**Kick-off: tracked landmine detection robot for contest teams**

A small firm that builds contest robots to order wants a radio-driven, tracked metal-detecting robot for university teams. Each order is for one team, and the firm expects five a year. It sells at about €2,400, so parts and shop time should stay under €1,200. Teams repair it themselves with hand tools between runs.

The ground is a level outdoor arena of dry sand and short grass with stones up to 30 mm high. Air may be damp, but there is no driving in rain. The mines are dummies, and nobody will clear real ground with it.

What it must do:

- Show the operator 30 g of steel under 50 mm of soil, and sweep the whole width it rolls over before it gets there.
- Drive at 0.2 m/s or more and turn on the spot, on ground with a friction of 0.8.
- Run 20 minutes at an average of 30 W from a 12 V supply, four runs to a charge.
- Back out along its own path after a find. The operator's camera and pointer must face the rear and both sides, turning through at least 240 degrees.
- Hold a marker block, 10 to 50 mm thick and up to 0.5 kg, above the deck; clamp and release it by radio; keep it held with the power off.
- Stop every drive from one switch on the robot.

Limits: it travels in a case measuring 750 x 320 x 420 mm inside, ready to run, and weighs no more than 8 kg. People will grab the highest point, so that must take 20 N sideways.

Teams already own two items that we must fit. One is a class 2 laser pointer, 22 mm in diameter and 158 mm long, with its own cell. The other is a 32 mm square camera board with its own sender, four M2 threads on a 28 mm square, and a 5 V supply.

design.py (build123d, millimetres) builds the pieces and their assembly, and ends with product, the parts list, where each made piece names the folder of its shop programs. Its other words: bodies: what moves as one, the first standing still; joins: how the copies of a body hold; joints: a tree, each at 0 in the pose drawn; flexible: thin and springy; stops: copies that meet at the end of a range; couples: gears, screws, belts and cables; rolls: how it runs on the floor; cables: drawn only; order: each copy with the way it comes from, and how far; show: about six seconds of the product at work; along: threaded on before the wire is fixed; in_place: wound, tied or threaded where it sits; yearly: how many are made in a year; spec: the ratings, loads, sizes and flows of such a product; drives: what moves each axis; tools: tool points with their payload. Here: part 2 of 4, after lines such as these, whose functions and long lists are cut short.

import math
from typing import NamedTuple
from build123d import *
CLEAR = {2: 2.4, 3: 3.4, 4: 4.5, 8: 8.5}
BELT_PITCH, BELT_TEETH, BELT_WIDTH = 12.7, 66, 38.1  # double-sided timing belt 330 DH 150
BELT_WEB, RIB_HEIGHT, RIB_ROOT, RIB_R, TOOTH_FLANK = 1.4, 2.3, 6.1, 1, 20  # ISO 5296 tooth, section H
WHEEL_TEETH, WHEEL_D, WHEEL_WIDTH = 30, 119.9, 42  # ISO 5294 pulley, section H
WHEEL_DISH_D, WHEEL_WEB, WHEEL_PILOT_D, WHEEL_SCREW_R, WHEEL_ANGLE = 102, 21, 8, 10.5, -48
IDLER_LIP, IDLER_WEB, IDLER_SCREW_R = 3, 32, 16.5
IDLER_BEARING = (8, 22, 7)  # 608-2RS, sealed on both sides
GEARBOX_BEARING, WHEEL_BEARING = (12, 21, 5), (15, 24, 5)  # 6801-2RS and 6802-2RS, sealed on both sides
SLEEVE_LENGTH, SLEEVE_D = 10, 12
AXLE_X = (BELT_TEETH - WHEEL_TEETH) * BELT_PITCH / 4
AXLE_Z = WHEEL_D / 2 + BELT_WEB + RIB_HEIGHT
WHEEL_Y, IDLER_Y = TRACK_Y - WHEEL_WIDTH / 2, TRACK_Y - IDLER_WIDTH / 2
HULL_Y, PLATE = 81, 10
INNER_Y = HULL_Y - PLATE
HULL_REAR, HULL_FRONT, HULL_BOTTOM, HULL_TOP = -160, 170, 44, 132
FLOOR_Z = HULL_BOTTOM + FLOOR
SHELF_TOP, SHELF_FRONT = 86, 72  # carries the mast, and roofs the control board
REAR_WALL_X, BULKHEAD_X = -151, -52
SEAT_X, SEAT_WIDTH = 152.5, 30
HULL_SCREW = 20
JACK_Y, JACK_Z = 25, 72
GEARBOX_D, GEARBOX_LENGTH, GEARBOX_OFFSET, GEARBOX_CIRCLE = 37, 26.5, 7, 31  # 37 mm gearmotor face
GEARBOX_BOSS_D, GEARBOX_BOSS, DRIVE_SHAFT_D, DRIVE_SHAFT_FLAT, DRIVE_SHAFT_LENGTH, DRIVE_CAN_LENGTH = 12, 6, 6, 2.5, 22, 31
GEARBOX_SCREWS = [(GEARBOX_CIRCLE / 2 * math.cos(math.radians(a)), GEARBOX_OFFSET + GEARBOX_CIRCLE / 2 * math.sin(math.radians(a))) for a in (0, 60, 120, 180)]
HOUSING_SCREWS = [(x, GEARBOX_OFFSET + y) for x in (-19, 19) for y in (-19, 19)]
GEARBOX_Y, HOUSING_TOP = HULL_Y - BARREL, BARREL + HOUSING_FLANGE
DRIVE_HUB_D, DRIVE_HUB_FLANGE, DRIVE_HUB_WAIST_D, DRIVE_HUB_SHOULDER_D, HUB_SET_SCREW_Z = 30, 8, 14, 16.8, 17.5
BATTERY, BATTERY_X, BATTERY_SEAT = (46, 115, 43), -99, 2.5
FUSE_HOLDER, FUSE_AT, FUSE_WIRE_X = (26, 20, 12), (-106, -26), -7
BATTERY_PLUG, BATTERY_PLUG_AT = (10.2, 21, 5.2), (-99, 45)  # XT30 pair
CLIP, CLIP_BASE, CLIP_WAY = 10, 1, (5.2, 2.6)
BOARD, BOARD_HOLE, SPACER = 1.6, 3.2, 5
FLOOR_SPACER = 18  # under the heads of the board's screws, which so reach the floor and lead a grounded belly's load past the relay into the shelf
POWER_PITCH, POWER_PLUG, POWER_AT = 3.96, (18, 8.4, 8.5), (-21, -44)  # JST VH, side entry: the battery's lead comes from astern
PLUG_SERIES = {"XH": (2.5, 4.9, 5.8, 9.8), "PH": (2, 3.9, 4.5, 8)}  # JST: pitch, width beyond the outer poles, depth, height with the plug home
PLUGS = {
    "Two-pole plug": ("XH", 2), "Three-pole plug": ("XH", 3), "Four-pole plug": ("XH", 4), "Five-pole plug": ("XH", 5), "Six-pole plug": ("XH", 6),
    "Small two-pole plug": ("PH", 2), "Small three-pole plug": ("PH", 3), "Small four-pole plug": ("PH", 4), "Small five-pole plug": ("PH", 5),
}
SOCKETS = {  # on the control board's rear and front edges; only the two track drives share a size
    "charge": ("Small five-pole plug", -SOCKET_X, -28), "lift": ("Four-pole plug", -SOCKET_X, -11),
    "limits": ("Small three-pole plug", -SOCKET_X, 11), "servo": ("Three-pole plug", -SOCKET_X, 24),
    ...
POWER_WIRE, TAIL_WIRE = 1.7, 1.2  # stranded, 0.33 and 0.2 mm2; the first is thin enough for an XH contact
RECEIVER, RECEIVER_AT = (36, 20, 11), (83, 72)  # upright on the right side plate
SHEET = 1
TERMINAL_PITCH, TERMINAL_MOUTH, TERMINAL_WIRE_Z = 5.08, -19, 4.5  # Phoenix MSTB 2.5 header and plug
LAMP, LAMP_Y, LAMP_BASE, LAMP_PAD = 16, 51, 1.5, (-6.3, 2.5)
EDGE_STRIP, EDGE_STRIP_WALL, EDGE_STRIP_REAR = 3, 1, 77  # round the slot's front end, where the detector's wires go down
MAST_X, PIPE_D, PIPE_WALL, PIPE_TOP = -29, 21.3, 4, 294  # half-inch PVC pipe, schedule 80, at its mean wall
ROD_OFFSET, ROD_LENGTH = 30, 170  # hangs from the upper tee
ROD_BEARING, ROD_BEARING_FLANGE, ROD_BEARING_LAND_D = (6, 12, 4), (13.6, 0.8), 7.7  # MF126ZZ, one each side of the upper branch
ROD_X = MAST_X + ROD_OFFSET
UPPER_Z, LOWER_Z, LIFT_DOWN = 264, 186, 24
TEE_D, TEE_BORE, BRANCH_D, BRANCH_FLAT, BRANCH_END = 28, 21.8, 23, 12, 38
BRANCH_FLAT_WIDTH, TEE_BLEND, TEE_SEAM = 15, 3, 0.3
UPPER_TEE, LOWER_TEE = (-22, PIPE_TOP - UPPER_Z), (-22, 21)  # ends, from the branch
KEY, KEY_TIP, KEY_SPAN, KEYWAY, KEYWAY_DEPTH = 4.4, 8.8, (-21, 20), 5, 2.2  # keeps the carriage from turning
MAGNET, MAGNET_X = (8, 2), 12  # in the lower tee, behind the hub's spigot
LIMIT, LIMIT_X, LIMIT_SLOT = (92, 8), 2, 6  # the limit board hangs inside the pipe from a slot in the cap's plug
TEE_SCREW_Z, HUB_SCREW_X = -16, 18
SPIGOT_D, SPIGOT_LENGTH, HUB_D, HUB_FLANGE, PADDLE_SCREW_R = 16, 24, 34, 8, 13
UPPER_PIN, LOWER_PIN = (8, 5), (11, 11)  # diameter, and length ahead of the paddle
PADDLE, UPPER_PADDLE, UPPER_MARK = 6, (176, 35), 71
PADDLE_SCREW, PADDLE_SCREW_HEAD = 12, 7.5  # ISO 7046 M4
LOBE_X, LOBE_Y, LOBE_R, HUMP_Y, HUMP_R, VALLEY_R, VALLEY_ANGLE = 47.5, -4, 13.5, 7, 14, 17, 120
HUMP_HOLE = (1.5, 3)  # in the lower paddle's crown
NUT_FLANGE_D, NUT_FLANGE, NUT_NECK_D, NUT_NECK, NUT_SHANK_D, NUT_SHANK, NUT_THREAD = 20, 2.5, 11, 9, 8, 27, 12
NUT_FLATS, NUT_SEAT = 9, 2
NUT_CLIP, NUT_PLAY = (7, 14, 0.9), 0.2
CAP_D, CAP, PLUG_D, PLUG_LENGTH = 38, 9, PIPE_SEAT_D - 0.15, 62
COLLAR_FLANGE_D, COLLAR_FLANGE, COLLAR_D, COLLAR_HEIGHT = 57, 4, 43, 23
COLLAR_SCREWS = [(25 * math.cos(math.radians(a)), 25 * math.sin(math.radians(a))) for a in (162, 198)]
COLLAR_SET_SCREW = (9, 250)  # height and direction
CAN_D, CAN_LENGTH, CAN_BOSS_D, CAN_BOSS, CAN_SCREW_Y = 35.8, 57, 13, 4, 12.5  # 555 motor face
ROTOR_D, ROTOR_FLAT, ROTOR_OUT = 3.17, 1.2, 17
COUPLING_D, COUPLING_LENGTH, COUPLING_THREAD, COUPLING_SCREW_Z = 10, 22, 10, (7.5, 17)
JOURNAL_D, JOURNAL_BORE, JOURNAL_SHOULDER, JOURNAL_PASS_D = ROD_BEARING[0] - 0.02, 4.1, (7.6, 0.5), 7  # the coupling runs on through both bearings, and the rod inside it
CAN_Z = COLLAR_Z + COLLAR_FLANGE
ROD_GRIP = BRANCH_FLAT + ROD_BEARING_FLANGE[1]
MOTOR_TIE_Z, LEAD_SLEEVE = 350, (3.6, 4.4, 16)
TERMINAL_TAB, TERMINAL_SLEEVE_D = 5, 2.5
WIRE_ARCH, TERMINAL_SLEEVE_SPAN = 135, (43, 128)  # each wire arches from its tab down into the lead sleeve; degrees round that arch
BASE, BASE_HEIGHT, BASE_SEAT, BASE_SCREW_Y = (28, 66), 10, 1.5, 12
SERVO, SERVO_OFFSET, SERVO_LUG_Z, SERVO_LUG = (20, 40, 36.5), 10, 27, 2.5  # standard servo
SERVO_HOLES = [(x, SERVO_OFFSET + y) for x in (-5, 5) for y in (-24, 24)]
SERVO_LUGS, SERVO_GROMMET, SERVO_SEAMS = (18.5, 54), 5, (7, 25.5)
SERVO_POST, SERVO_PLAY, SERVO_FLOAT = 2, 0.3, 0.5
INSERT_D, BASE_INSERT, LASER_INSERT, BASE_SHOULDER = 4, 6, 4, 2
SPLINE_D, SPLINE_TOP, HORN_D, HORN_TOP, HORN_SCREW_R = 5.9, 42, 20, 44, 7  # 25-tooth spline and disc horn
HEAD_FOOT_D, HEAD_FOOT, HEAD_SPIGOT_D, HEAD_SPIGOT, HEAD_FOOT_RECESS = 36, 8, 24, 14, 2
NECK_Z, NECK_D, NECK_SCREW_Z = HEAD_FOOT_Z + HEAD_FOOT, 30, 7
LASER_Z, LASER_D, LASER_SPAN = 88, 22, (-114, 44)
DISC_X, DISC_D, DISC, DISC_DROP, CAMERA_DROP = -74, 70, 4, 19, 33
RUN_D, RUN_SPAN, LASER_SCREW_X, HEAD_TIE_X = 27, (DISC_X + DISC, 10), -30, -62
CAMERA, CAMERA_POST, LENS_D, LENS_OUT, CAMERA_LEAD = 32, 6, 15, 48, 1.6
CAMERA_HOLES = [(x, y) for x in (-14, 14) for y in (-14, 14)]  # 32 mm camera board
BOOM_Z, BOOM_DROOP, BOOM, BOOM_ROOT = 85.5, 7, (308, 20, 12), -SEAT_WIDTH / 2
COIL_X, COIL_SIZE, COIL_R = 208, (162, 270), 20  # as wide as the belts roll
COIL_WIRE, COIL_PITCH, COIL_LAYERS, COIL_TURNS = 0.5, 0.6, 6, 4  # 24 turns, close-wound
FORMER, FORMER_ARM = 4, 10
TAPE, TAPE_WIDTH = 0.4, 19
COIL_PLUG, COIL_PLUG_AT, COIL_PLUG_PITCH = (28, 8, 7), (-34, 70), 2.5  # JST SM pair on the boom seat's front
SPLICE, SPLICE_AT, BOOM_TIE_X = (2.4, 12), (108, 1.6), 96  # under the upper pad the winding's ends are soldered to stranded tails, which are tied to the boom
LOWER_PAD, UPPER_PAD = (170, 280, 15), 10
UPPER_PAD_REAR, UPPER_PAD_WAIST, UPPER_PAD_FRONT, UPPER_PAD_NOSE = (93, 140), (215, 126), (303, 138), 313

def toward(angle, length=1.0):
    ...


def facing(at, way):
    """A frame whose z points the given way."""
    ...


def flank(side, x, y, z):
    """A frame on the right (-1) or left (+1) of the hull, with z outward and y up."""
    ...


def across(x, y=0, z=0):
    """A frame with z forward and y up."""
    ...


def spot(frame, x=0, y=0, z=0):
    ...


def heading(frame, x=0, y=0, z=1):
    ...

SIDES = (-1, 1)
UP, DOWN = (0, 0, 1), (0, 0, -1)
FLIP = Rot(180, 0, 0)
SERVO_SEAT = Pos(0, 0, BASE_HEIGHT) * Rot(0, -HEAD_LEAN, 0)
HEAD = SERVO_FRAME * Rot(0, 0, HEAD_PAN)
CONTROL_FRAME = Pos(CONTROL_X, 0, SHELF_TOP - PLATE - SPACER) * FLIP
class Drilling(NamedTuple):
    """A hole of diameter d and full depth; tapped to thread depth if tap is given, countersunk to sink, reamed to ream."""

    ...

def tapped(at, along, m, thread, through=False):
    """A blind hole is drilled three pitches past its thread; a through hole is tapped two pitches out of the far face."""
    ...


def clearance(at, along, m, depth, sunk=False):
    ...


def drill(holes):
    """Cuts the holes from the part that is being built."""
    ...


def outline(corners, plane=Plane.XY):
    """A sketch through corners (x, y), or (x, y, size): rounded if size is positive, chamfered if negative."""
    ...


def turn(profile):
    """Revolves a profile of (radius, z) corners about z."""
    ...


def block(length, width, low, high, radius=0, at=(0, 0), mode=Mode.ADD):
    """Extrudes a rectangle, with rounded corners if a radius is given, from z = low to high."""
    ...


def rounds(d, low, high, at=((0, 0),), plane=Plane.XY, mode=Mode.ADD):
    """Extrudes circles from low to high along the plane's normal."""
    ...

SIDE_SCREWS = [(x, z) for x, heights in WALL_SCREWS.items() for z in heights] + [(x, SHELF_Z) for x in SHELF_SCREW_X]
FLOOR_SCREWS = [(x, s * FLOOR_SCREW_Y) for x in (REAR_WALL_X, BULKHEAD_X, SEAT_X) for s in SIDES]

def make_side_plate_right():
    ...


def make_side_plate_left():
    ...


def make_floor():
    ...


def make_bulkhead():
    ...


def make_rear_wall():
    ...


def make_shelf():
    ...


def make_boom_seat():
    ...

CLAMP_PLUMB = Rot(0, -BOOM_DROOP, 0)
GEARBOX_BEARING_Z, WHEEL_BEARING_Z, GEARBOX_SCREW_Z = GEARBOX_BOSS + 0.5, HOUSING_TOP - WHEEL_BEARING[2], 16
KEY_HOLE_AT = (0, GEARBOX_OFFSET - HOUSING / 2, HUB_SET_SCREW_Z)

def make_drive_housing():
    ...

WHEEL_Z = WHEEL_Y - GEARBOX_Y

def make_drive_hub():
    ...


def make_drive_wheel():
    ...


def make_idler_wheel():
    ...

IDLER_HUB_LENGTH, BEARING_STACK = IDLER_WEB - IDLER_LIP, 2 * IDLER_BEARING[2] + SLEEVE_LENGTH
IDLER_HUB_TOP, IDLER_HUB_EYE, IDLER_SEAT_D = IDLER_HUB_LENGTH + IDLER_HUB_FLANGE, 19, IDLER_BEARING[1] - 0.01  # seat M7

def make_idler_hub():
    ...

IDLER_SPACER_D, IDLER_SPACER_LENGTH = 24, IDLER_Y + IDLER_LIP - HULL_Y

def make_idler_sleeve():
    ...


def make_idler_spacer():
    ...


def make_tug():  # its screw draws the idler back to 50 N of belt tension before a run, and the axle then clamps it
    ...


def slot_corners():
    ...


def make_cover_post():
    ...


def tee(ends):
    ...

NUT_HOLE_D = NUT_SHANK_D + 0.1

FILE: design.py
NUT_HOLES = [Drilling((ROD_OFFSET, 0, BRANCH_FLAT), DOWN, NUT_HOLE_D, 2 * BRANCH_FLAT + 0.5)]


def make_lower_tee():
    with BuildPart() as part:
        tee(LOWER_TEE)
        seam = outline([(TEE_D / 2 - TEE_SEAM, 0), (TEE_D / 2 + TEE_SEAM, -2 * TEE_SEAM), (TEE_D / 2 + TEE_SEAM, 2 * TEE_SEAM)], Plane.YZ)
        revolve(seam, Axis.Z, 180, mode=Mode.SUBTRACT)
        with BuildSketch(Plane.XY.offset(BRANCH_FLAT)):
            with Locations((ROD_OFFSET, 0)):
                Circle(NUT_NECK_D / 2 + 0.2)
                Rectangle(2 * NUT_NECK_D, NUT_FLATS + 0.3, mode=Mode.INTERSECT)
        extrude(amount=-NUT_SEAT, mode=Mode.SUBTRACT)
        drill(NUT_HOLES)
        with BuildSketch(Plane.XZ.offset(-KEY_TIP)):
            with Locations((0, sum(KEY_SPAN) / 2)):
                SlotOverall(KEY_SPAN[1] - KEY_SPAN[0], KEY, rotation=90)
        extrude(amount=-PIPE_WALL)
        rounds(MAGNET[0] + 0.3, MAGNET_X, BRANCH_END, plane=Plane.YZ, mode=Mode.SUBTRACT)
    return part.part


PADDLE_SCREWS = [tuple(toward(a, PADDLE_SCREW_R))[:2] for a in range(0, 360, 90)]
HUB_FACE_HOLES = [tapped((x, y, HUB_FLANGE), DOWN, 4, HUB_FLANGE, through=True) for x, y in PADDLE_SCREWS]
UPPER_HUB_HOLES = HUB_FACE_HOLES + [
    Drilling((0, SPIGOT_D / 2, ROD_OFFSET - BRANCH_END), (0, -1, 0), JOURNAL_PASS_D, SPIGOT_D + 0.5),
    tapped((0, SPIGOT_D / 2, HUB_SCREW_X - BRANCH_END), (0, -1, 0), 3, 10),
]
LOWER_HUB_HOLES = HUB_FACE_HOLES + [Drilling((0, SPIGOT_D / 2, ROD_OFFSET - BRANCH_END), (0, -1, 0), NUT_HOLE_D, SPIGOT_D + 0.5)]


def hub_profile(pin):
    r, tip = pin[0] / 2 - 0.05, HUB_FLANGE + PADDLE + pin[1]
    return [
        (0, -SPIGOT_LENGTH), (SPIGOT_D / 2, -SPIGOT_LENGTH, -0.8), (SPIGOT_D / 2, 0), (HUB_D / 2, 0, -0.5),
        (HUB_D / 2, HUB_FLANGE, -0.5), (r, HUB_FLANGE), (r, tip, -0.8), (0, tip),
    ]


def make_upper_hub():
    with BuildPart() as hub:
        turn(hub_profile(UPPER_PIN))
        drill(UPPER_HUB_HOLES)
    return hub.part


def make_lower_hub():
    with BuildPart() as hub:
        turn(hub_profile(LOWER_PIN))
        drill(LOWER_HUB_HOLES)
    return hub.part


PADDLE_HOLES = [clearance((x, y, PADDLE), DOWN, 4, PADDLE)._replace(sink=PADDLE_SCREW_HEAD + 0.1) for x, y in PADDLE_SCREWS]
UPPER_MARKS, LOWER_MARKS, MARK_D = [(s * UPPER_MARK, 0) for s in SIDES], [(s * LOBE_X, LOBE_Y) for s in SIDES], 3


def finish_paddle(pin, marks):
    rounds(pin[0] + 0.1, 0, PADDLE, mode=Mode.SUBTRACT)
    drill(PADDLE_HOLES)
    with Locations([(x, y, PADDLE) for x, y in marks]):
        Cone(0, MARK_D / 2, MARK_D / 2, align=(Align.CENTER, Align.CENTER, Align.MAX), mode=Mode.SUBTRACT)


def make_upper_paddle():
    with BuildPart() as paddle:
        with BuildSketch():
            SlotOverall(*UPPER_PADDLE)
        extrude(amount=PADDLE)
        finish_paddle(UPPER_PIN, UPPER_MARKS)
    return paddle.part


HUMP_HOLES = [Drilling((0, HUMP_Y + HUMP_R, PADDLE / 2), (0, -1, 0), *HUMP_HOLE)]


def make_lower_paddle():
    lobe, hump = Vector(LOBE_X, LOBE_Y), Vector(0, HUMP_Y)
    valley = lobe + toward(VALLEY_ANGLE, LOBE_R + VALLEY_R)
    span = valley - hump
    crown = math.degrees(math.atan2(span.Y, span.X) + math.acos((VALLEY_R + HUMP_R) / span.length))
    a, b, c = lobe + toward(VALLEY_ANGLE, LOBE_R), valley - toward(crown, VALLEY_R), hump + toward(crown, HUMP_R)
    bottom = LOBE_Y - LOBE_R
    with BuildPart() as paddle:
        with BuildSketch():
            with BuildLine() as half:
                Line((0, bottom), (LOBE_X, bottom))
                ThreePointArc((LOBE_X, bottom), lobe + toward(0, LOBE_R), a)
                RadiusArc(a, b, VALLEY_R)
                Line(b, c)
                RadiusArc(c, (0, HUMP_Y + HUMP_R), -HUMP_R)
                mirror(half.line, Plane.YZ)
            make_face()
        extrude(amount=PADDLE, dir=UP)
        finish_paddle(LOWER_PIN, LOWER_MARKS)
        drill(HUMP_HOLES)
    return paddle.part


NUT_TOP, NUT_BORE, NUT_FLATS_TOP = NUT_NECK + NUT_FLANGE, CLEAR[4], 0.5
NUT_GROOVE_TOP = -2 * BRANCH_FLAT - NUT_PLAY
NUT_GROOVE = (NUT_GROOVE_TOP - NUT_CLIP[2] - 0.05, NUT_GROOVE_TOP)
LIFT_NUT_PROFILE = [
    (NUT_BORE / 2, -NUT_SHANK), (NUT_SHANK_D / 2, -NUT_SHANK, -0.5), (NUT_SHANK_D / 2, -NUT_SEAT), (NUT_NECK_D / 2, -NUT_SEAT, -0.3), (NUT_NECK_D / 2, NUT_NECK),
    (NUT_FLANGE_D / 2, NUT_NECK), (NUT_FLANGE_D / 2, NUT_TOP, -0.3), (2, NUT_TOP, -0.4), (2, NUT_TOP - NUT_THREAD), (NUT_BORE / 2, NUT_TOP - NUT_THREAD),
]


def make_lift_nut():
    with BuildPart() as nut:
        turn(LIFT_NUT_PROFILE)
        turn_out = [(r, z) for r, heights in ((NUT_CLIP[0] / 2, NUT_GROOVE), (NUT_SHANK_D, NUT_GROOVE[::-1])) for z in heights]
        revolve(outline(turn_out, Plane.XZ), Axis.Z, mode=Mode.SUBTRACT)
        for s in SIDES:
            block(NUT_NECK_D, 2, -NUT_SEAT, NUT_FLATS_TOP, at=(0, s * (NUT_FLATS / 2 + 1)), mode=Mode.SUBTRACT)
    return nut.part


MAST_CAP_PROFILE = [(0, -PLUG_LENGTH), (PLUG_D / 2, -PLUG_LENGTH, -1), (PLUG_D / 2, 0), (CAP_D / 2, 0, 1), (CAP_D / 2, CAP, 4), (0, CAP)]
MAST_CAP_HOLES = [tapped((ROD_OFFSET + x, y, CAP), DOWN, 3, CAP, through=True) for x, y in COLLAR_SCREWS]
MAST_CAP_HOLES += [tapped((-PLUG_D / 2, 0, UPPER_Z + TEE_SCREW_Z - PIPE_TOP), (1, 0, 0), 3, PLUG_D, through=True)]
CAP_SLOT_AT, CAP_SLOT = (LIMIT_X + BOARD / 2, 0), (LIMIT[1] + BOARD + 0.3, BOARD + 0.2)


def make_mast_cap():
    with BuildPart() as cap:
        turn(MAST_CAP_PROFILE)
        with BuildSketch(Plane.XY.offset(-PLUG_LENGTH)):
            with Locations(CAP_SLOT_AT):
                SlotOverall(*CAP_SLOT, rotation=90)
        extrude(amount=LIMIT_SLOT, mode=Mode.SUBTRACT)
        drill(MAST_CAP_HOLES)
    return cap.part


COLLAR_BORE, COLLAR_PILOT_D = CAN_D + 0.2, CAN_BOSS_D + 0.5
COLLAR_PROFILE = [
    (COLLAR_PILOT_D / 2, 0), (COLLAR_FLANGE_D / 2, 0, -0.4), (COLLAR_FLANGE_D / 2, COLLAR_FLANGE, -0.4), (COLLAR_D / 2, COLLAR_FLANGE),
    (COLLAR_D / 2, COLLAR_HEIGHT, -0.4), (COLLAR_BORE / 2, COLLAR_HEIGHT, -0.6), (COLLAR_BORE / 2, COLLAR_FLANGE), (COLLAR_PILOT_D / 2, COLLAR_FLANGE),
]
COLLAR_SCREW_WAY = toward(COLLAR_SET_SCREW[1])
COLLAR_HOLES = [Drilling((x, y, COLLAR_FLANGE), DOWN, 3.8, COLLAR_FLANGE + 0.5) for x, y in COLLAR_SCREWS]  # wide, to set the motor in line with the rod
COLLAR_HOLES += [clearance((0, s * CAN_SCREW_Y, 0), UP, 3, COLLAR_FLANGE, sunk=True) for s in SIDES]
COLLAR_HOLES += [tapped(COLLAR_SCREW_WAY * COLLAR_D / 2 + (0, 0, COLLAR_SET_SCREW[0]), -COLLAR_SCREW_WAY, 4, (COLLAR_D - COLLAR_BORE) / 2, through=True)]


def make_motor_collar():
    with BuildPart() as collar:
        turn(COLLAR_PROFILE)
        drill(COLLAR_HOLES)
    return collar.part


COUPLING_BORE = 3.18  # reamed 1/8 inch, with the journal in a collet
JOURNAL_TOP = -JOURNAL_SHOULDER[1]
JOURNAL_END = JOURNAL_TOP - 2 * ROD_GRIP + 0.4  # just short of the shim, so that the rod's nut takes up the bearings' play
COUPLING_PROFILE = [
    (JOURNAL_BORE / 2, JOURNAL_END), (JOURNAL_D / 2, JOURNAL_END, -0.3), (JOURNAL_D / 2, JOURNAL_TOP), (JOURNAL_SHOULDER[0] / 2, JOURNAL_TOP), (JOURNAL_SHOULDER[0] / 2, 0),
    (COUPLING_D / 2, 0, -0.4), (COUPLING_D / 2, COUPLING_LENGTH, -0.4), (COUPLING_BORE / 2, COUPLING_LENGTH, -0.4), (COUPLING_BORE / 2, 0), (JOURNAL_BORE / 2, 0),
]
COUPLING_HOLES = [tapped((COUPLING_D / 2, 0, z), (-1, 0, 0), 3, COUPLING_D, through=True) for z in COUPLING_SCREW_Z]
COUPLING_HOLES += [tapped((0, 0, 0), UP, 4, COUPLING_THREAD)]


def make_coupling():
    with BuildPart() as coupling:
        turn(COUPLING_PROFILE)
        drill(COUPLING_HOLES)
    return coupling.part


# ---------------------------------------------------------------- Head pieces
BASE_TOP = SERVO_SEAT * Pos(0, 0, BASE_SEAT)
BASE_POCKET = (SERVO[0] + 2 * SERVO_PLAY, SERVO[1] + 2 * SERVO_PLAY)
BASE_INSERTS = [BASE_TOP * Pos(x, y, -BASE_SHOULDER - BASE_INSERT) * FLIP for x, y in SERVO_HOLES]
BASE_INSERTS += [Pos(0, SERVO_OFFSET + s * BASE_SCREW_Y) * FLIP for s in SIDES]


def servo_posts():
    """A wall at each end of the case, with a rib between the screws at one end, and one outside each screw where the lead comes out."""
    half, near, far = SERVO_LUGS[0] / 2, BASE_POCKET[1] / 2, SERVO_LUGS[1] / 2
    inside, outside = (SERVO_HOLES[-1][0] + s * (CLEAR[3] / 2 + 0.1) for s in SIDES)
    gap, wall = SERVO_GROMMET / 2 + SERVO_PLAY, near + SERVO_POST
    rib = [(half, near), (half, wall), (inside, wall), (inside, far)]
    corner = [(gap, near), (half, near), (half, far), (outside, far), (outside, wall), (gap, wall)]
    with BuildSketch() as sketch:
        with Locations((0, SERVO_OFFSET)):
            add(outline(rib + [(-x, y) for x, y in reversed(rib)]))
            for s in SIDES:
                add(outline([(s * x, -y) for x, y in corner]))
    return sketch.sketch


def make_servo_base():
    with BuildPart() as base:
        with BuildSketch():
            with Locations((0, SERVO_OFFSET)):
                SlotOverall(BASE[1], BASE[0], rotation=90)
        extrude(amount=BASE_HEIGHT + 5)
        split(bisect_by=Plane(BASE_TOP), keep=Keep.BOTTOM)
        extrude(SERVO_SEAT * servo_posts(), SERVO_LUG_Z, dir=heading(SERVO_SEAT))
        with BuildSketch(Plane(BASE_TOP)):
            with Locations((0, SERVO_OFFSET)):
                Rectangle(*BASE_POCKET)
        extrude(amount=-BASE_SEAT - SERVO_FLOAT, mode=Mode.SUBTRACT)
        for at in BASE_INSERTS:
            rounds(INSERT_D, -BASE_INSERT, BASE_HEIGHT, plane=Plane(at), mode=Mode.SUBTRACT)
            rounds(CLEAR[3], -BASE_HEIGHT - BASE_SHOULDER, 0, plane=Plane(at), mode=Mode.SUBTRACT)
    return base.part


HEAD_FOOT_TOP, HEAD_FOOT_CENTRE_D, HEAD_FOOT_SLOT, HORN_SCREW_SEAT = HEAD_FOOT + HEAD_SPIGOT, 6, 6.4, 7
HEAD_FOOT_PROFILE = [
    (HORN_D / 2 + 0.1, 0, -0.4), (HEAD_FOOT_D / 2, 0, -0.5), (HEAD_FOOT_D / 2, HEAD_FOOT, -0.5), (HEAD_SPIGOT_D / 2, HEAD_FOOT),
    (HEAD_SPIGOT_D / 2, HEAD_FOOT_TOP, -0.8), (HEAD_FOOT_CENTRE_D / 2, HEAD_FOOT_TOP), (HEAD_FOOT_CENTRE_D / 2, HEAD_FOOT_RECESS), (HORN_D / 2 + 0.1, HEAD_FOOT_RECESS),
]
HEAD_FOOT_HOLES = [clearance((s * HORN_SCREW_R, 0, HORN_SCREW_SEAT), DOWN, 3, HORN_SCREW_SEAT - HEAD_FOOT_RECESS) for s in SIDES]
NECK_HOLES = [tapped((0, HEAD_SPIGOT_D / 2, HEAD_FOOT + NECK_SCREW_Z), (0, -1, 0), 3, (HEAD_SPIGOT_D - HEAD_FOOT_CENTRE_D) / 2, through=True)]


def make_head_foot():
    with BuildPart() as foot:
        turn(HEAD_FOOT_PROFILE)
        with BuildSketch(Plane.XY.offset(HORN_SCREW_SEAT)):
            SlotCenterToCenter(2 * HORN_SCREW_R, HEAD_FOOT_SLOT)
        extrude(amount=HEAD_FOOT_TOP, mode=Mode.SUBTRACT)
        drill(HEAD_FOOT_HOLES + NECK_HOLES)
    return foot.part


LASER_BOSS = 17  # for the insert
NECK_BLEND = 2.5


def make_head_tee():
    neck = NECK_Z - LASER_Z
    with BuildPart() as part:
        revolve(outline([(RUN_SPAN[0], 0), (RUN_SPAN[0], RUN_D / 2, -0.5), (0, RUN_D / 2, 20), (RUN_SPAN[1], LASER_D / 2 + 1.4), (RUN_SPAN[1], 0)]), Axis.X)
        turn([(0, neck), (NECK_D / 2, neck, -0.5), (NECK_D / 2, -RUN_D / 2, 15), (LASER_D / 2, -4), (0, -4)])
        fillet(part.edges().filter_by(GeomType.BSPLINE).filter_by_position(Axis.X, RUN_SPAN[0], 0.5), NECK_BLEND)
        rounds(INSERT_D + 5, -LASER_BOSS, 0, [(LASER_SCREW_X, 0)], Plane.XZ)
        rounds(INSERT_D, -LASER_BOSS, 0, [(LASER_SCREW_X, 0)], Plane.XZ, Mode.SUBTRACT)
        rounds(LASER_D + 0.5, RUN_SPAN[0], NECK_D, plane=Plane.YZ, mode=Mode.SUBTRACT)
        rounds(HEAD_SPIGOT_D + 0.5, neck, neck + HEAD_SPIGOT + 4, mode=Mode.SUBTRACT)
        drill([clearance((0, NECK_D / 2, neck + NECK_SCREW_Z), (0, -1, 0), 3, 4)])
    return part.part


CAMERA_SEAT, LEAD_Y = Pos(0, -CAMERA_DROP), RUN_D / 2 + 1.1
DISC_HOLES = [clearance(spot(CAMERA_SEAT, x, y, DISC), DOWN, 2, DISC) for x, y in CAMERA_HOLES]
DISC_HOLES += [clearance((LEAD_Y, 0, DISC), DOWN, 2, DISC)]  # for the camera's lead


def make_camera_disc():
    with BuildPart() as disc:
        with BuildSketch():
            with Locations((0, -DISC_DROP)):
                Circle(DISC_D / 2)
            Circle(LASER_D / 2 + 0.1, mode=Mode.SUBTRACT)
        extrude(amount=DISC)
        drill(DISC_HOLES)
    return disc.part


# ---------------------------------------------------------------- Boom and coil pieces
BOOM_HOLES = [clearance(spot(CLAMP_PLUMB, z=0.3), heading(CLAMP_PLUMB, z=-1), 4, BOOM[2] + 0.6)]


def make_boom():
    with BuildPart() as boom:
        block(BOOM[0], BOOM[1], -BOOM[2], 0, at=(BOOM_ROOT + BOOM[0] / 2, 0))
        drill(BOOM_HOLES)
    return boom.part


BOOM_GROOVE = BOOM[1] + 0.2


def make_lower_pad():
    with BuildPart() as pad:
        block(LOWER_PAD[0], LOWER_PAD[1], -LOWER_PAD[2], 0, 5, (COIL_X, 0))
        block(LOWER_PAD[0], BOOM_GROOVE, -BOOM[2], 0, at=(COIL_X, 0), mode=Mode.SUBTRACT)
    return pad.part


COIL_INNER_R = COIL_R - (COIL_LAYERS - 1) * COIL_PITCH / 2
COIL_CORNERS = [(COIL_X + x * (COIL_SIZE[0] / 2 - COIL_R), y * (COIL_SIZE[1] / 2 - COIL_R)) for x in SIDES for y in SIDES]


def make_coil_former():
    arm = Vector(*COIL_CORNERS[-1]) - (COIL_X, 0)
    with BuildPart() as former:
        with BuildSketch():
            with Locations(COIL_CORNERS):
                Circle(COIL_INNER_R - COIL_WIRE / 2)
            with Locations((COIL_X, 0)):
                for s in SIDES:
                    Rectangle(2 * arm.length, FORMER_ARM, rotation=s * math.degrees(math.atan2(arm.Y, arm.X)))
        extrude(amount=FORMER)
    return former.part

def upper_pad_outline():
    flip = lambda p: (p[0], -p[1])
    with BuildSketch() as sketch:
        with BuildLine():
            Line(UPPER_PAD_REAR, flip(UPPER_PAD_REAR))
            ThreePointArc(flip(UPPER_PAD_REAR), flip(UPPER_PAD_WAIST), flip(UPPER_PAD_FRONT))
            ThreePointArc(flip(UPPER_PAD_FRONT), (UPPER_PAD_NOSE, 0), UPPER_PAD_FRONT)
            ThreePointArc(UPPER_PAD_FRONT, UPPER_PAD_WAIST, UPPER_PAD_REAR)
        make_face()
        fillet(sketch.vertices(), 2)
    return sketch.sketch


def make_upper_pad():
    with BuildPart() as pad:
        extrude(upper_pad_outline(), UPPER_PAD, dir=UP)
    return pad.part


COIL_BUNDLE = ((COIL_LAYERS - 1) * COIL_PITCH + COIL_WIRE, COIL_TURNS * COIL_PITCH + COIL_WIRE)
COIL_BOTTOM, COIL_TOP = TAPE + COIL_WIRE / 2, TAPE + COIL_BUNDLE[1] - COIL_WIRE / 2


def winding():
    """The wire's start, its corners with their radii, and its end; both ends lie on top, in the middle of the rear side."""
    (a, b), bends = (size / 2 - COIL_R for size in COIL_SIZE), 4 * COIL_TURNS
    radii = [COIL_INNER_R] + [COIL_INNER_R + k // bends * COIL_PITCH for k in range(COIL_LAYERS * bends)]
    path = [(Vector(COIL_X - a - radii[0], 0, COIL_TOP), 0)]
    for k, radius in enumerate(radii[1:]):
        x, y = ((-1, -1), (1, -1), (1, 1), (-1, 1))[k % 4]
        z = COIL_BOTTOM + abs((k + 0.5) % (2 * bends) - bends) * COIL_PITCH / 4
        path.append((Vector(COIL_X + x * (a + radii[k + k % 2]), y * (b + radii[k + 1 - k % 2]), z), radius))
    return path + [(Vector(COIL_X - a - radii[-1], 0, COIL_TOP), 0)]


def make_search_coil():  # enamelled wire, wound on the former
    path = winding()
    with BuildPart() as coil:
        with BuildLine() as wire:
            here = path[0][0]
            for (before, _), (corner, radius), (after, _) in zip(path, path[1:], path[2:]):
                straight = Line(here, corner + (before - corner).normalized() * radius)
                here = corner + (after - corner).normalized() * radius
                TangentArc(straight @ 1, here, tangent=straight % 1)
            Line(here, path[-1][0])
        with BuildSketch(Plane(origin=path[0][0], z_dir=path[1][0] - path[0][0])):
            Circle(COIL_WIRE / 2)
        sweep(path=wire.wire())
    return coil.part


def make_coil_tape():
    with BuildPart() as tape:
        with BuildSketch(Plane.YZ):
            RectangleRounded(COIL_BUNDLE[0] + 2 * TAPE, COIL_BUNDLE[1] + 2 * TAPE, TAPE + COIL_WIRE / 2)
            RectangleRounded(*COIL_BUNDLE, COIL_WIRE / 2, mode=Mode.SUBTRACT)
        extrude(amount=TAPE_WIDTH / 2, both=True)
    return tape.part


# ---------------------------------------------------------------- Bought units
def make_belt():  # drawn as it lies on its wheels, without its cords
    inner, outer = WHEEL_D / 2, WHEEL_D / 2 + BELT_WEB
    run = [(-AXLE_X + k * BELT_PITCH + BELT_PITCH / 2, s * inner, s * 90) for s in SIDES for k in range((BELT_TEETH - WHEEL_TEETH) // 2)]
    angles = [(k + 0.5) * 360 / WHEEL_TEETH - 90 for k in range(WHEEL_TEETH // 2)]
    wrap = [(s * (AXLE_X + toward(a, inner).X), s * toward(a, inner).Y, a + 90 - 90 * s) for s in SIDES for a in angles]
    root, tip = RIB_ROOT / 2, RIB_ROOT / 2 - RIB_HEIGHT * math.tan(math.radians(TOOTH_FLANK))
    half = [(-RIB_HEIGHT, tip, RIB_R), (0.05, root, RIB_R), (0.2, root + RIB_R), (BELT_WEB - 0.3, root + RIB_R), (BELT_WEB - 0.3, root), (BELT_WEB + RIB_HEIGHT, tip, RIB_R)]
    rib = outline(half + [(c[0], -c[1], *c[2:]) for c in reversed(half)])
    with BuildPart() as belt:
        with BuildSketch():
            SlotCenterToCenter(2 * AXLE_X, 2 * outer)
            SlotCenterToCenter(2 * AXLE_X, 2 * inner, mode=Mode.SUBTRACT)
            with Locations([Pos(x, y) * Rot(0, 0, a) for x, y, a in run + wrap]):
                add(rib)
        extrude(amount=BELT_WIDTH / 2, both=True)
    return belt.part


GEARMOTOR_END = -GEARBOX_LENGTH - DRIVE_CAN_LENGTH
DRIVE_TERMINALS = [(s * 11, GEARBOX_OFFSET) for s in SIDES]


def make_gearmotor():
    centre = [(0, GEARBOX_OFFSET)]
    with BuildPart() as motor:
        rounds(GEARBOX_D, -GEARBOX_LENGTH, 0, centre)
        rounds(34.6, GEARMOTOR_END, -GEARBOX_LENGTH, centre)
        rounds(10, GEARMOTOR_END - 2.5, GEARMOTOR_END, centre)
        for at in DRIVE_TERMINALS:
            block(0.6, 3, GEARMOTOR_END - 4, GEARMOTOR_END, at=at)
        rounds(GEARBOX_BOSS_D, 0, GEARBOX_BOSS)
        rounds(DRIVE_SHAFT_D + 0.04, -10, GEARBOX_BOSS, mode=Mode.SUBTRACT)
        rounds(3, -5, 0, GEARBOX_SCREWS, mode=Mode.SUBTRACT)
    return motor.part


def make_gearmotor_shaft():
    with BuildPart() as shaft:
        turn([(0, -10), (DRIVE_SHAFT_D / 2 - 0.01, -10), (DRIVE_SHAFT_D / 2 - 0.01, DRIVE_SHAFT_LENGTH, -0.4), (0, DRIVE_SHAFT_LENGTH)])
        block(DRIVE_SHAFT_D, 2, GEARBOX_BOSS + 1, DRIVE_SHAFT_LENGTH, at=(0, -DRIVE_SHAFT_FLAT - 1), mode=Mode.SUBTRACT)
    return shaft.part


LIFT_TERMINALS = [(0, s * 13) for s in SIDES]


def make_lift_motor():
    r = CAN_D / 2
    with BuildPart() as motor:
        turn([(0, -CAN_BOSS), (CAN_BOSS_D / 2, -CAN_BOSS, -0.4), (CAN_BOSS_D / 2, 0), (r, 0, 1), (r, CAN_LENGTH, 1), (r - 2, CAN_LENGTH), (r - 2, CAN_LENGTH - 0.6),
              (CAN_BOSS_D / 2, CAN_LENGTH - 0.6), (CAN_BOSS_D / 2, CAN_LENGTH + CAN_BOSS, 1.5), (0, CAN_LENGTH + CAN_BOSS)])
        for at in LIFT_TERMINALS:
            block(3, 0.6, CAN_LENGTH - 1, CAN_LENGTH + TERMINAL_TAB, at=at)
        with BuildSketch([Plane(Rot(0, 0, a) * across(r, 0, 48.5)) for a in (-50, 130)]):  # brush vents
            SlotOverall(15, 3.5)
        extrude(amount=-2.5, mode=Mode.SUBTRACT)
        with BuildSketch([Plane(Rot(0, 0, a) * across(r, 0, 27)) for a in (-68, -38, 112, 142)]):  # magnet stakes
            SlotOverall(12, 2.5, rotation=90)
        extrude(amount=-0.8, mode=Mode.SUBTRACT)
        with Locations([Rot(0, 0, a) * Pos(r, 0, CAN_LENGTH) for a in (-45, 45, 135, 225)]):  # crimps that hold the end cap
            Box(4, 3, 4, mode=Mode.SUBTRACT)
        rounds(3, CAN_LENGTH - 3, CAN_LENGTH, [tuple(toward(a, 11.5))[:2] for a in (-35, 35, 145, 215)], mode=Mode.SUBTRACT)  # end vents
        rounds(ROTOR_D + 0.04, -CAN_BOSS, CAN_LENGTH + CAN_BOSS, mode=Mode.SUBTRACT)
        rounds(3, 0, 5, [(0, s * CAN_SCREW_Y) for s in SIDES], mode=Mode.SUBTRACT)
    return motor.part


def sleeve_wire(side):
    """Where a wire of the lift motor passes under the tie."""
    return Vector(ROD_X + (CAN_D + LEAD_SLEEVE[1]) / 2, side * (POWER_WIRE / 2 + 0.05), MOTOR_TIE_Z)


def wire_arch(side):
    """The frame and the radius of that wire's arch: x points from the middle to where it comes down, and y up."""
    tab = Vector(ROD_X, side * LIFT_TERMINALS[1][1], CAN_Z + CAN_LENGTH + TERMINAL_TAB)
    span = Vector(*tuple(sleeve_wire(side) - tab)[:2])
    way, radius = span.normalized(), span.length / (1 - toward(WIRE_ARCH).X)
    start = toward(WIRE_ARCH, radius)
    return Plane(origin=tab - way * start.X - (0, 0, start.Y), x_dir=way, z_dir=way.cross(Vector(UP))).location, radius


def make_terminal_sleeve():
    first, last = TERMINAL_SLEEVE_SPAN
    with BuildPart() as sleeve:
        with BuildSketch(Plane.XZ.rotated((0, 0, first))):
            with Locations((wire_arch(1)[1], 0)):
                Circle(TERMINAL_SLEEVE_D / 2)
                Circle(POWER_WIRE / 2 + 0.05, mode=Mode.SUBTRACT)
        revolve(axis=Axis.Z, revolution_arc=last - first)
    return sleeve.part


def make_lift_rotor():
    with BuildPart() as shaft:
        rounds(ROTOR_D, -ROTOR_OUT, CAN_LENGTH + CAN_BOSS + 0.5)
        block(2, ROTOR_D, -ROTOR_OUT, -CAN_BOSS - 2, at=(ROTOR_FLAT + 1, 0), mode=Mode.SUBTRACT)
    return shaft.part


def spline(low, high, mode=Mode.ADD):
    extrude(outline([tuple(toward(k * 7.2, SPLINE_D / 2 - 0.25 * (k % 2)))[:2] for k in range(50)], Plane.XY.offset(low)), high - low, dir=UP, mode=mode)


def make_servo():
    with BuildPart() as servo:
        block(SERVO[0], SERVO[1], 0, SERVO[2], 1.5, (0, SERVO_OFFSET))
        for z in SERVO_SEAMS:  # where the three parts of the case meet
            block(SERVO[0], SERVO[1], z, z + 0.4, at=(0, SERVO_OFFSET), mode=Mode.SUBTRACT)
            block(SERVO[0] - 0.6, SERVO[1] - 0.6, z, z + 0.4, 1.2, (0, SERVO_OFFSET))
        block(*SERVO_LUGS, SERVO_LUG_Z, SERVO_LUG_Z + SERVO_LUG, 1.5, (0, SERVO_OFFSET))
        rounds(13, SERVO[2], SERVO[2] + 1.5)
        block(SERVO_GROMMET, 4, 3, SERVO_SEAMS[0], at=(0, SERVO_OFFSET - SERVO[1] / 2 - 1))  # the lead's grommet
        rounds(4, SERVO_LUG_Z, SERVO[2], SERVO_HOLES, mode=Mode.SUBTRACT)
        rounds(SPLINE_D + 0.1, SERVO[2] - 6, SERVO[2] + 1.5, mode=Mode.SUBTRACT)
    return servo.part


def make_servo_shaft():
    with BuildPart() as shaft:
        rounds(SPLINE_D, SERVO[2] - 6, SERVO[2] + 1.5)
        spline(SERVO[2] + 1.5, SPLINE_TOP)
        rounds(3, SPLINE_TOP - 6, SPLINE_TOP, mode=Mode.SUBTRACT)
    return shaft.part


def make_horn():
    with BuildPart() as horn:
        rounds(9, SERVO[2] + 2, HORN_TOP)
        rounds(HORN_D, HORN_TOP - 3, HORN_TOP)
        spline(SERVO[2], SPLINE_TOP, Mode.SUBTRACT)
        rounds(3.2, SPLINE_TOP, HORN_TOP, mode=Mode.SUBTRACT)
        rounds(3, HORN_TOP - 3, HORN_TOP, [(s * HORN_SCREW_R, 0) for s in SIDES], mode=Mode.SUBTRACT)
    return horn.part


def make_laser():
    r, (lens, tail) = LASER_D / 2, LASER_SPAN
    with BuildPart() as laser:
        turn([(0, lens + 2), (3, lens + 2), (3, lens), (r, lens, 2), (r, lens + 9), (r - 0.5, lens + 9.5), (r, lens + 10), (r, tail - 12), (r - 0.5, tail - 11.5),
              (r, tail - 11), (r, tail, 1.5), (7.5, tail), (7.5, tail - 1), (6.5, tail - 1), (6.5, tail, -0.3), (5, tail), (5, tail - 1), (4.5, tail - 1), (4.5, tail, 0.8), (0, tail)])  # bezel and button
    return laser.part


def make_camera():
    board = -CAMERA_POST - BOARD
    with BuildPart() as camera:
        block(CAMERA, CAMERA, board, -CAMERA_POST, 1.5)
        block(18, 18, -CAMERA_POST, -1, 1)  # sender
        rounds(3.6, -CAMERA_POST, 0, CAMERA_HOLES)
        block(17, 17, board - 8, board, 2)  # lens holder
        r = LENS_D / 2
        turn([(0, board), (r, board), (r, 7 - LENS_OUT), (r + 0.5, 7 - LENS_OUT), (r + 0.5, -LENS_OUT, -0.6), (4.5, -LENS_OUT), (3, 1.5 - LENS_OUT), (0, 1.5 - LENS_OUT)])
        rounds(2, -CAMERA_POST, 0, CAMERA_HOLES, mode=Mode.SUBTRACT)
    return camera.part


TIE, TIE_WIDTH, TIE_HEAD = 1, 2.5, (4, 4.6, 4.6)


def make_tie(d, lead, head_angle, lead_angles=(0,)):
    """A cable tie round a barrel of diameter d and the leads that lie against it."""
    reach = (d + lead) / 2
    spread = math.degrees(math.acos((d - lead) / 2 / reach))
    with BuildPart() as tie:
        with BuildSketch() as loop:
            for grow, mode in ((TIE, Mode.ADD), (0, Mode.SUBTRACT)):
                with BuildLine():
                    for angle, onward in zip(lead_angles, (*lead_angles[1:], lead_angles[0] + 360)):
                        big = [toward(a, d / 2 + grow) for a in (angle - spread, angle + spread, (angle + onward) / 2, onward - spread)]
                        small = [toward(angle, reach) + toward(angle + k * spread, lead / 2 + grow) for k in (-1, 0, 1)]
                        Line(big[0], small[0])
                        ThreePointArc(*small)
                        Line(small[2], big[1])
                        ThreePointArc(*big[1:])
                make_face(mode=mode)
        extrude(loop.sketch, TIE_WIDTH / 2, both=True)
        with Locations(Rot(0, 0, head_angle) * Pos(d / 2 + 2.3 + lead * (head_angle in lead_angles), 0, 0)):
            Box(*TIE_HEAD)
    return tie.part


def make_boom_tie():
    """A cable tie round the boom and the coil's two tails, with its head underneath."""
    half = [(BOOM[1] / 2, -BOOM[2]), (BOOM[1] / 2, 0), (SPLICE_AT[1] + TAIL_WIRE / 2, TAIL_WIRE)]
    inside = outline(half + [(-x, y) for x, y in reversed(half)])
    with BuildPart() as tie:
        with BuildSketch():
            offset(inside, TIE)
            add(inside, mode=Mode.SUBTRACT)
        extrude(amount=TIE_WIDTH / 2, both=True)
        with Locations(Pos(0, -BOOM[2] - 2.3) * Rot(0, 0, 90)):
            Box(*TIE_HEAD)
    return tie.part


def make_splice():
    with BuildPart() as splice:
        turn([(0, -SPLICE[1] / 2), (SPLICE[0] / 2, -SPLICE[1] / 2, -0.5), (SPLICE[0] / 2, SPLICE[1] / 2, -0.5), (0, SPLICE[1] / 2)])
    return splice.part


def make_battery():
    with BuildPart() as battery:
        block(BATTERY[0], BATTERY[1], 0, BATTERY[2], 6)
    return battery.part


def make_fuse_holder():
    with BuildPart() as holder:
        block(14, FUSE_HOLDER[1], 0, FUSE_HOLDER[2], 2, (7 - FUSE_HOLDER[0] / 2, 0))
        block(FUSE_HOLDER[0], FUSE_HOLDER[1] - 3, 1.5, FUSE_HOLDER[2] - 1.5, 2)  # cap
    return holder.part


def make_battery_plug():
    with BuildPart() as plug:
        block(*BATTERY_PLUG[:2], 0, BATTERY_PLUG[2], 1)
        block(BATTERY_PLUG[0], 0.6, BATTERY_PLUG[2] - 0.6, BATTERY_PLUG[2], mode=Mode.SUBTRACT)  # where the halves part
    return plug.part


def make_clip():
    """The leads run along x."""
    with BuildPart() as clip:
        block(CLIP, CLIP, 0, CLIP_BASE, 1)
        block(CLIP / 2, CLIP_WAY[0] + 2, CLIP_BASE, CLIP_BASE + CLIP_WAY[1] + 1)
        block(CLIP, CLIP_WAY[0], CLIP_BASE, CLIP_BASE + CLIP_WAY[1], mode=Mode.SUBTRACT)
    return clip.part


def make_edge_strip():
    slot = outline(slot_corners())
    with BuildPart() as strip:
        with BuildSketch(Plane.XY.offset(-SHEET - EDGE_STRIP_WALL)):
            offset(slot, EDGE_STRIP)
        extrude(amount=SHEET + 2 * EDGE_STRIP_WALL)
        with BuildSketch(Plane.XY.offset(-SHEET)):
            offset(slot, EDGE_STRIP)
            add(slot, mode=Mode.SUBTRACT)
        extrude(amount=SHEET, mode=Mode.SUBTRACT)
        with BuildSketch():
            offset(slot, -EDGE_STRIP_WALL, mode=Mode.REPLACE)
        extrude(amount=EDGE_STRIP, both=True, mode=Mode.SUBTRACT)
        for face in (strip.faces().sort_by()[k] for k in (0, -1)):
            fillet(face.inner_wires()[0].edges(), 0.8 * EDGE_STRIP_WALL)
        split(bisect_by=Plane.YZ.offset(EDGE_STRIP_REAR))
    return strip.part


def make_receiver():
    with BuildPart() as receiver:
        block(RECEIVER[0], RECEIVER[1], 0, RECEIVER[2], 2)
        block(9, RECEIVER[1] - 4, RECEIVER[2] - 6, RECEIVER[2], at=(RECEIVER[0] / 2 - 4.5, 0), mode=Mode.SUBTRACT)  # pin well
    return receiver.part


def make_lamp():
    with BuildPart() as lamp:
        block(LAMP, LAMP, 0, LAMP_BASE, 1)
        block(10, 10, LAMP_BASE, LAMP_BASE + 1, 1, (1, 0))
        for s in SIDES:  # solder pads
            block(2.4, 2.4, LAMP_BASE, LAMP_BASE + 0.6, 0.8, (LAMP_PAD[0], s * LAMP_PAD[1]))
    return lamp.part


def make_switch():
    with BuildPart() as switch:
        block(13, 8, -10, 0)
        for x in (-4.7, 0, 4.7):
            block(0.8, 2, -14, -10, at=(x, 0))
        rounds(6, 0, 8)
        with Locations(Pos(0, 0, 6) * Rot(0, -7, 0)):
            Cone(1.2, 1.6, 11, align=(Align.CENTER, Align.CENTER, Align.MIN))
    return switch.part


def make_jack():
    with BuildPart() as jack:
        turn([(0, -13), (3.25, -13), (3.25, -8), (4, -8), (4, 0), (5, 0), (5, 2), (2.85, 2), (2.85, -7), (1, -7), (1, 1), (0, 1)])
    return jack.part


def make_plug(series, poles):
    """A keyed header with its plug home; the pins lie along y."""
    pitch, ends, depth, height = PLUG_SERIES[series]
    width = (poles - 1) * pitch + ends
    with BuildPart() as plug:
        block(depth, width, 0, 0.7 * height)
        block(depth - 1.6, width - 1.6, 0, height)
        block(1.6, 2, 0.4 * height, height - 1, at=(depth / 2 - 0.1, 0))  # key
    return plug.part


def make_power_plug():
    length, width, height = POWER_PLUG
    with BuildPart() as plug:
        block(length, width, 0, height, at=(2 - length / 2, 0))
        block(length / 2, 4, height, height + 2, at=(2 - 0.7 * length, 0))  # latch
    return plug.part


def make_coil_plug():
    with BuildPart() as plug:
        block(*COIL_PLUG[:2], 0, COIL_PLUG[2], 1)
        block(12, 4, COIL_PLUG[2], COIL_PLUG[2] + 1.5)  # latch
    return plug.part


def make_terminal():
    poles = [s * TERMINAL_PITCH / 2 for s in SIDES]
    with BuildPart() as terminal:
        block(12, 12, 0, 8.6, at=(0, -4))
        extrude(outline([(-10, 0), (-10, 11), (-12, 15), (TERMINAL_MOUTH + 1.5, 15), (TERMINAL_MOUTH, 10), (TERMINAL_MOUTH, 0)], Plane.YZ), TERMINAL_PITCH, both=True)
        rounds(3.6, 12.5, 15, [(x, -14.8) for x in poles], mode=Mode.SUBTRACT)
        for x in poles:
            block(3.2, 4, TERMINAL_WIRE_Z - 2, TERMINAL_WIRE_Z + 2, at=(x, TERMINAL_MOUTH), mode=Mode.SUBTRACT)
    return terminal.part


def make_potentiometer():
    axis = Plane(origin=(0, 0, 12.5), x_dir=(1, 0, 0), z_dir=(0, 1, 0))
    with BuildPart() as pot:
        rounds(16.5, -6.7, 2, plane=axis)
        rounds(7, 2, 9, plane=axis)
        with BuildSketch(axis.offset(3)):  # nut
            RegularPolygon(5, 6, major_radius=False)
        extrude(amount=2)
        extrude(outline([tuple(toward(k * 10, 3 - 0.3 * (k % 2)))[:2] for k in range(36)], axis.offset(9)), 10, dir=axis.z_dir)  # knurled shaft
        block(14, 1.4, 3, 8)
        for x in (-5, 0, 5):
            block(2.4, 0.8, 0, 3, at=(x, 0))
    return pot.part


def make_ring(bore, outside, length):
    """A shim, a spacer, a sleeve or one ring of a bearing."""
    with BuildPart() as ring:
        rounds(outside, 0, length)
        rounds(bore, 0, length, mode=Mode.SUBTRACT)
    return ring.part


def make_flanged_ring():  # the outer ring of a rod bearing, with its shields; the flange stands on z = 0
    (_, outside, width), (flange_d, flange) = ROD_BEARING, ROD_BEARING_FLANGE
    with BuildPart() as ring:
        rounds(outside, flange - width, 0)
        rounds(flange_d, 0, flange)
        rounds(ROD_BEARING_LAND_D + 0.6, flange - width, flange, mode=Mode.SUBTRACT)
    return ring.part


def make_pin(d, length):
    """A dowel or a disc magnet."""
    with BuildPart() as pin:
        turn([(0, 0), (d / 2, 0, -0.2), (d / 2, length, -0.2), (0, length)])
    return pin.part


def make_e_clip(groove, outside, thickness):
    """It is open toward +x."""
    with BuildPart() as clip:
        with BuildSketch():
            Circle(outside / 2)
            Circle(groove / 2, mode=Mode.SUBTRACT)
            with Locations((outside / 2, 0)):
                Rectangle(outside, 0.83 * groove, mode=Mode.SUBTRACT)
        extrude(amount=thickness)
    return clip.part


def make_insert(length):
    with BuildPart() as insert:
        turn([(1.5, 0), (INSERT_D / 2, 0), (INSERT_D / 2, -length), (1.5, -length)])
    return insert.part


def make_nut(m, flats, height, insert=0):
    with BuildPart() as nut:
        with BuildSketch():
            RegularPolygon(flats / 2, 6, major_radius=False)
        extrude(amount=height)
        if insert:
            turn([(0, height), (0.47 * flats, height), (0.4 * flats, insert), (0, insert)])
        rounds(m, 0, max(height, insert), mode=Mode.SUBTRACT)
    return nut.part


def make_screw(kind, m, length):
    r, tip = m / 2, [(0, -length), (m / 2, -length, -0.12 * m)]
    if kind == "ISO4762":
        d, top, key = {3: (5.5, 3, 2.5), 4: (7, 4, 3), 8: (13, 8, 6)}[m]
        head = [(r, 0), (d / 2, 0), (d / 2, top, -0.1 * m), (0, top)]
    elif kind == "ISO10642":
        d, top, key = 2.24 * m, 0, {3: 2, 4: 2.5}[m]
        head = [(r, r - d / 2), (d / 2, 0), (0, 0)]
    elif kind == "ISO7046":
        d, top, key = PADDLE_SCREW_HEAD, 0, 0
        head = [(r, r - d / 2), (d / 2, 0), (0, 0)]
    elif kind == "ISO7380":
        d, top, key = 1.9 * m, 0.55 * m, {3: 2, 4: 2.5}[m]
        head = [(r, 0), (d / 2, 0), (d / 2, 0.15 * top), (0.39 * d, 0.7 * top, 0.4 * m), (0.23 * d, top), (0, top)]
    elif kind == "ISO7045":
        d, top, key = {2: 4, 3: 5.6}[m], 0.8 * m, 0
        head = [(r, 0), (d / 2, 0), (d / 2, top, 0.4 * m), (0, top)]
    else:
        top, key, head = 0, m / 2 * (kind == "ISO4026"), [(r, 0), (0, 0)]
    with BuildPart() as screw:
        turn(tip + head)
        if kind != "ROD":
            with BuildSketch(Plane.XY.offset(top)):
                if key:
                    RegularPolygon(key / 2, 6, major_radius=False)
                else:
                    Rectangle(m, 0.22 * m)
                    Rectangle(0.22 * m, m)
            extrude(amount=-0.45 * m, mode=Mode.SUBTRACT)
    return screw.part


# Name: standard, thread, length, finish. Screws that have no nylon-insert nut carry a nylon locking patch, or are listed below as thread-locked.
SCREWS = {
    "Hull screw": ("ISO10642", 4, HULL_SCREW, "blackened steel"),
    "Strap screw": ("ISO10642", 4, 16, "blackened steel"),
    "Gearbox screw": ("ISO4762", 3, 20, "blackened steel"),
    "Mast screw": ("ISO4762", 4, 20, "zinc steel"),
    "Hub set screw": ("ISO4026", 4, 4, "blackened steel"),
    "Housing plug": ("ISO4026", 5, 6, "stainless steel"),
    "Wheel screw": ("ISO7380", 4, 20, "stainless steel"),
    "Idler axle": ("ISO4762", 8, 60, "blackened steel"),
    "Idler screw": ("ISO7380", 3, 10, "stainless steel"),
    "Tension screw": ("ISO4762", 4, 30, "zinc steel"),
    "Clamp screw": ("ISO4762", 4, 45, "stainless steel"),
    "Control screw": ("ISO7045", 3, 30, "zinc steel"),
    "Detector screw": ("ISO7045", 3, 14, "blackened steel"),
    "Cover screw": ("ISO7045", 3, 10, "brass"),
    "Post screw": ("ISO4762", 3, 40, "blackened steel"),
    "Paddle screw": ("ISO7046", 4, PADDLE_SCREW, "blackened steel"),
    "Tee screw": ("ISO4762", 3, 16, "blackened steel"),
    "Branch screw": ("ISO4762", 3, 12, "blackened steel"),
    "Collar screw": ("ISO4762", 3, 10, "zinc steel"),
    "Motor screw": ("ISO10642", 3, 8, "blackened steel"),
    "Collar set screw": ("ISO4026", 4, 5, "blackened steel"),
    "Coupling screw": ("ISO4026", 3, 4, "blackened steel"),
    "Rod screw": ("ISO7045", 3, 4, "blackened steel"),
    "Laser screw": ("ISO4026", 3, 6, "blackened steel"),
    "Lift rod": ("ROD", 4, ROD_LENGTH, "zinc steel"),
    "Servo screw": ("ISO7045", 3, 35, "zinc steel"),
    "Horn screw": ("ISO7045", 3, 6, "zinc steel"),
    "Head screw": ("ISO4762", 3, 8, "blackened steel"),
    "Neck screw": ("ISO7380", 3, 10, "blackened steel"),
    "Camera screw": ("ISO7045", 2, 8, "zinc steel"),
}

if __name__ == "__main__":
    screw = {name: make_screw(*size[:3]) for name, size in SCREWS.items()}
    plug, terminal = {name: make_plug(*size) for name, size in PLUGS.items()}, make_terminal()
    belt, drive_wheel, idler_wheel, drive_hub, idler_hub = make_belt(), make_drive_wheel(), make_idler_wheel(), make_drive_hub(), make_idler_hub()
    gearmotor, gearmotor_shaft, housing, tug, clip = make_gearmotor(), make_gearmotor_shaft(), make_drive_housing(), make_tug(), make_clip()
    sleeve, idler_spacer, post, lamp = make_idler_sleeve(), make_idler_spacer(), make_cover_post(), make_lamp()
    gearbox_inner, gearbox_outer = make_ring(GEARBOX_BEARING[0], 14.9, GEARBOX_BEARING[2]), make_ring(15.5, *GEARBOX_BEARING[1:])
    wheel_inner, wheel_outer = make_ring(WHEEL_BEARING[0], 17.9, WHEEL_BEARING[2]), make_ring(18.5, *WHEEL_BEARING[1:])
    idler_inner, idler_outer = make_ring(IDLER_BEARING[0], 12.5, IDLER_BEARING[2]), make_ring(13.1, *IDLER_BEARING[1:])
    rod_inner, rod_outer, tape = make_ring(ROD_BEARING[0], ROD_BEARING_LAND_D, ROD_BEARING[2]), make_flanged_ring(), make_coil_tape()
    floor_spacer, splice, terminal_sleeve, base_insert = make_ring(BOARD_HOLE, 6, FLOOR_SPACER), make_splice(), make_terminal_sleeve(), make_insert(BASE_INSERT)
    spacer, axle_nut, strap_nut, board_nut = make_ring(BOARD_HOLE, 6, SPACER), make_nut(8, 13, 6.8, 9.2), make_nut(4, 7, 3.2, 5), make_nut(3, 5.5, 2.4, 4)

    drives = [flank(s, AXLE_X, GEARBOX_Y, AXLE_Z) for s in SIDES]
    hubs = [at * Rot(0, 0, WHEEL_ANGLE) for at in drives]
    idlers = [flank(s, -AXLE_X, IDLER_Y + IDLER_LIP, AXLE_Z) for s in SIDES]
    tugs = [Plane(origin=(-AXLE_X, s * INNER_Y, AXLE_Z), x_dir=(1, 0, 0), z_dir=(0, -s, 0)).location for s in SIDES]
    bearing_places = (0, IDLER_BEARING[2] + SLEEVE_LENGTH)
    paddles = [across(MAST_X + BRANCH_END, 0, z) for z in (UPPER_Z, LOWER_Z)]
    rod_seats = [Pos(ROD_X, 0, UPPER_Z) * turned * Pos(0, 0, BRANCH_FLAT) for turned in (Pos(), FLIP)]
    socket = {name: CONTROL_FRAME * Pos(x, y, BOARD) * plug[kind] for name, (kind, x, y) in SOCKETS.items()}
    jack = facing((REAR_WALL_X - PLATE / 2, JACK_Y, JACK_Z), (-1, 0, 0))
    laser = HEAD * Pos(0, 0, LASER_Z)
    disc = laser * across(DISC_X)

    assembly = Compound(children=[
        Pos(0, 0, HULL_BOTTOM) * make_floor(),  # Floor-1
        flank(-1, 0, INNER_Y, 0) * make_side_plate_right(),  # Side plate right-1
        flank(1, 0, INNER_Y, 0) * make_side_plate_left(),  # Side plate left-1
        across(REAR_WALL_X - PLATE / 2, 0, FLOOR_Z) * make_rear_wall(),  # Rear wall-1
        across(BULKHEAD_X - PLATE / 2, 0, FLOOR_Z) * make_bulkhead(),  # Bulkhead-1
        Pos(0, 0, SHELF_TOP - PLATE) * make_shelf(),  # Shelf-1
        Pos(SEAT_X, 0, FLOOR_Z) * make_boom_seat(),  # Boom seat-1
        *[flank(s, x, HULL_Y, z) * screw["Hull screw"] for s in SIDES for x, z in SIDE_SCREWS],  # Hull screw
        *[Pos(x, y, HULL_BOTTOM) * FLIP * screw["Hull screw"] for x, y in FLOOR_SCREWS],  # Hull screw
        *[at * Pos(x, y, HOUSING_TOP) * screw["Hull screw"] for at in drives for x, y in HOUSING_SCREWS],  # Hull screw

        *[at * housing for at in drives],  # Drive housing
        *[at * gearmotor for at in drives],  # Gearmotor
        *[at * gearmotor_shaft for at in drives],  # Gearmotor shaft
        *[at * Pos(x, y, GEARBOX_SCREW_Z) * screw["Gearbox screw"] for at in drives for x, y in GEARBOX_SCREWS],  # Gearbox screw
        *[at * Pos(0, 0, GEARBOX_BEARING_Z) * gearbox_outer for at in drives],  # Inboard bearing outer
        *[at * Pos(0, 0, GEARBOX_BEARING_Z) * gearbox_inner for at in drives],  # Inboard bearing inner
        *[at * Pos(0, 0, WHEEL_BEARING_Z) * wheel_outer for at in drives],  # Outboard bearing outer
        *[at * Pos(0, 0, WHEEL_BEARING_Z) * wheel_inner for at in drives],  # Outboard bearing inner
        *[at * drive_hub for at in hubs],  # Drive hub
        *[at * facing((0, -DRIVE_SHAFT_FLAT - SCREWS["Hub set screw"][2], HUB_SET_SCREW_Z), (0, -1, 0)) * screw["Hub set screw"] for at in drives],  # Hub set screw
        *[at * facing(KEY_HOLE_AT, (0, -1, 0)) * screw["Housing plug"] for at in drives],  # Housing plug
        *[at * Pos(0, 0, WHEEL_Z) * drive_wheel for at in hubs],  # Drive wheel
        *[at * Pos(s * WHEEL_SCREW_R, 0, WHEEL_Z + WHEEL_WEB) * screw["Wheel screw"] for at in hubs for s in SIDES],  # Wheel screw

        *[at * Pos(0, 0, -IDLER_LIP) * idler_wheel for at in idlers],  # Idler wheel
        *[at * idler_hub for at in idlers],  # Idler hub
        *[at * Pos(0, s * IDLER_SCREW_R, IDLER_HUB_TOP) * screw["Idler screw"] for at in idlers for s in SIDES],  # Idler screw
        *[at * Pos(0, 0, z) * idler_outer for at in idlers for z in bearing_places],  # Idler bearing outer
        *[at * Pos(0, 0, z) * idler_inner for at in idlers for z in bearing_places],  # Idler bearing inner
        *[at * Pos(0, 0, IDLER_BEARING[2]) * sleeve for at in idlers],  # Idler sleeve
        *[at * Pos(0, 0, -IDLER_SPACER_LENGTH) * idler_spacer for at in idlers],  # Idler spacer
        *[at * Pos(0, 0, BEARING_STACK) * screw["Idler axle"] for at in idlers],  # Idler axle
        *[at * tug for at in tugs],  # Tug
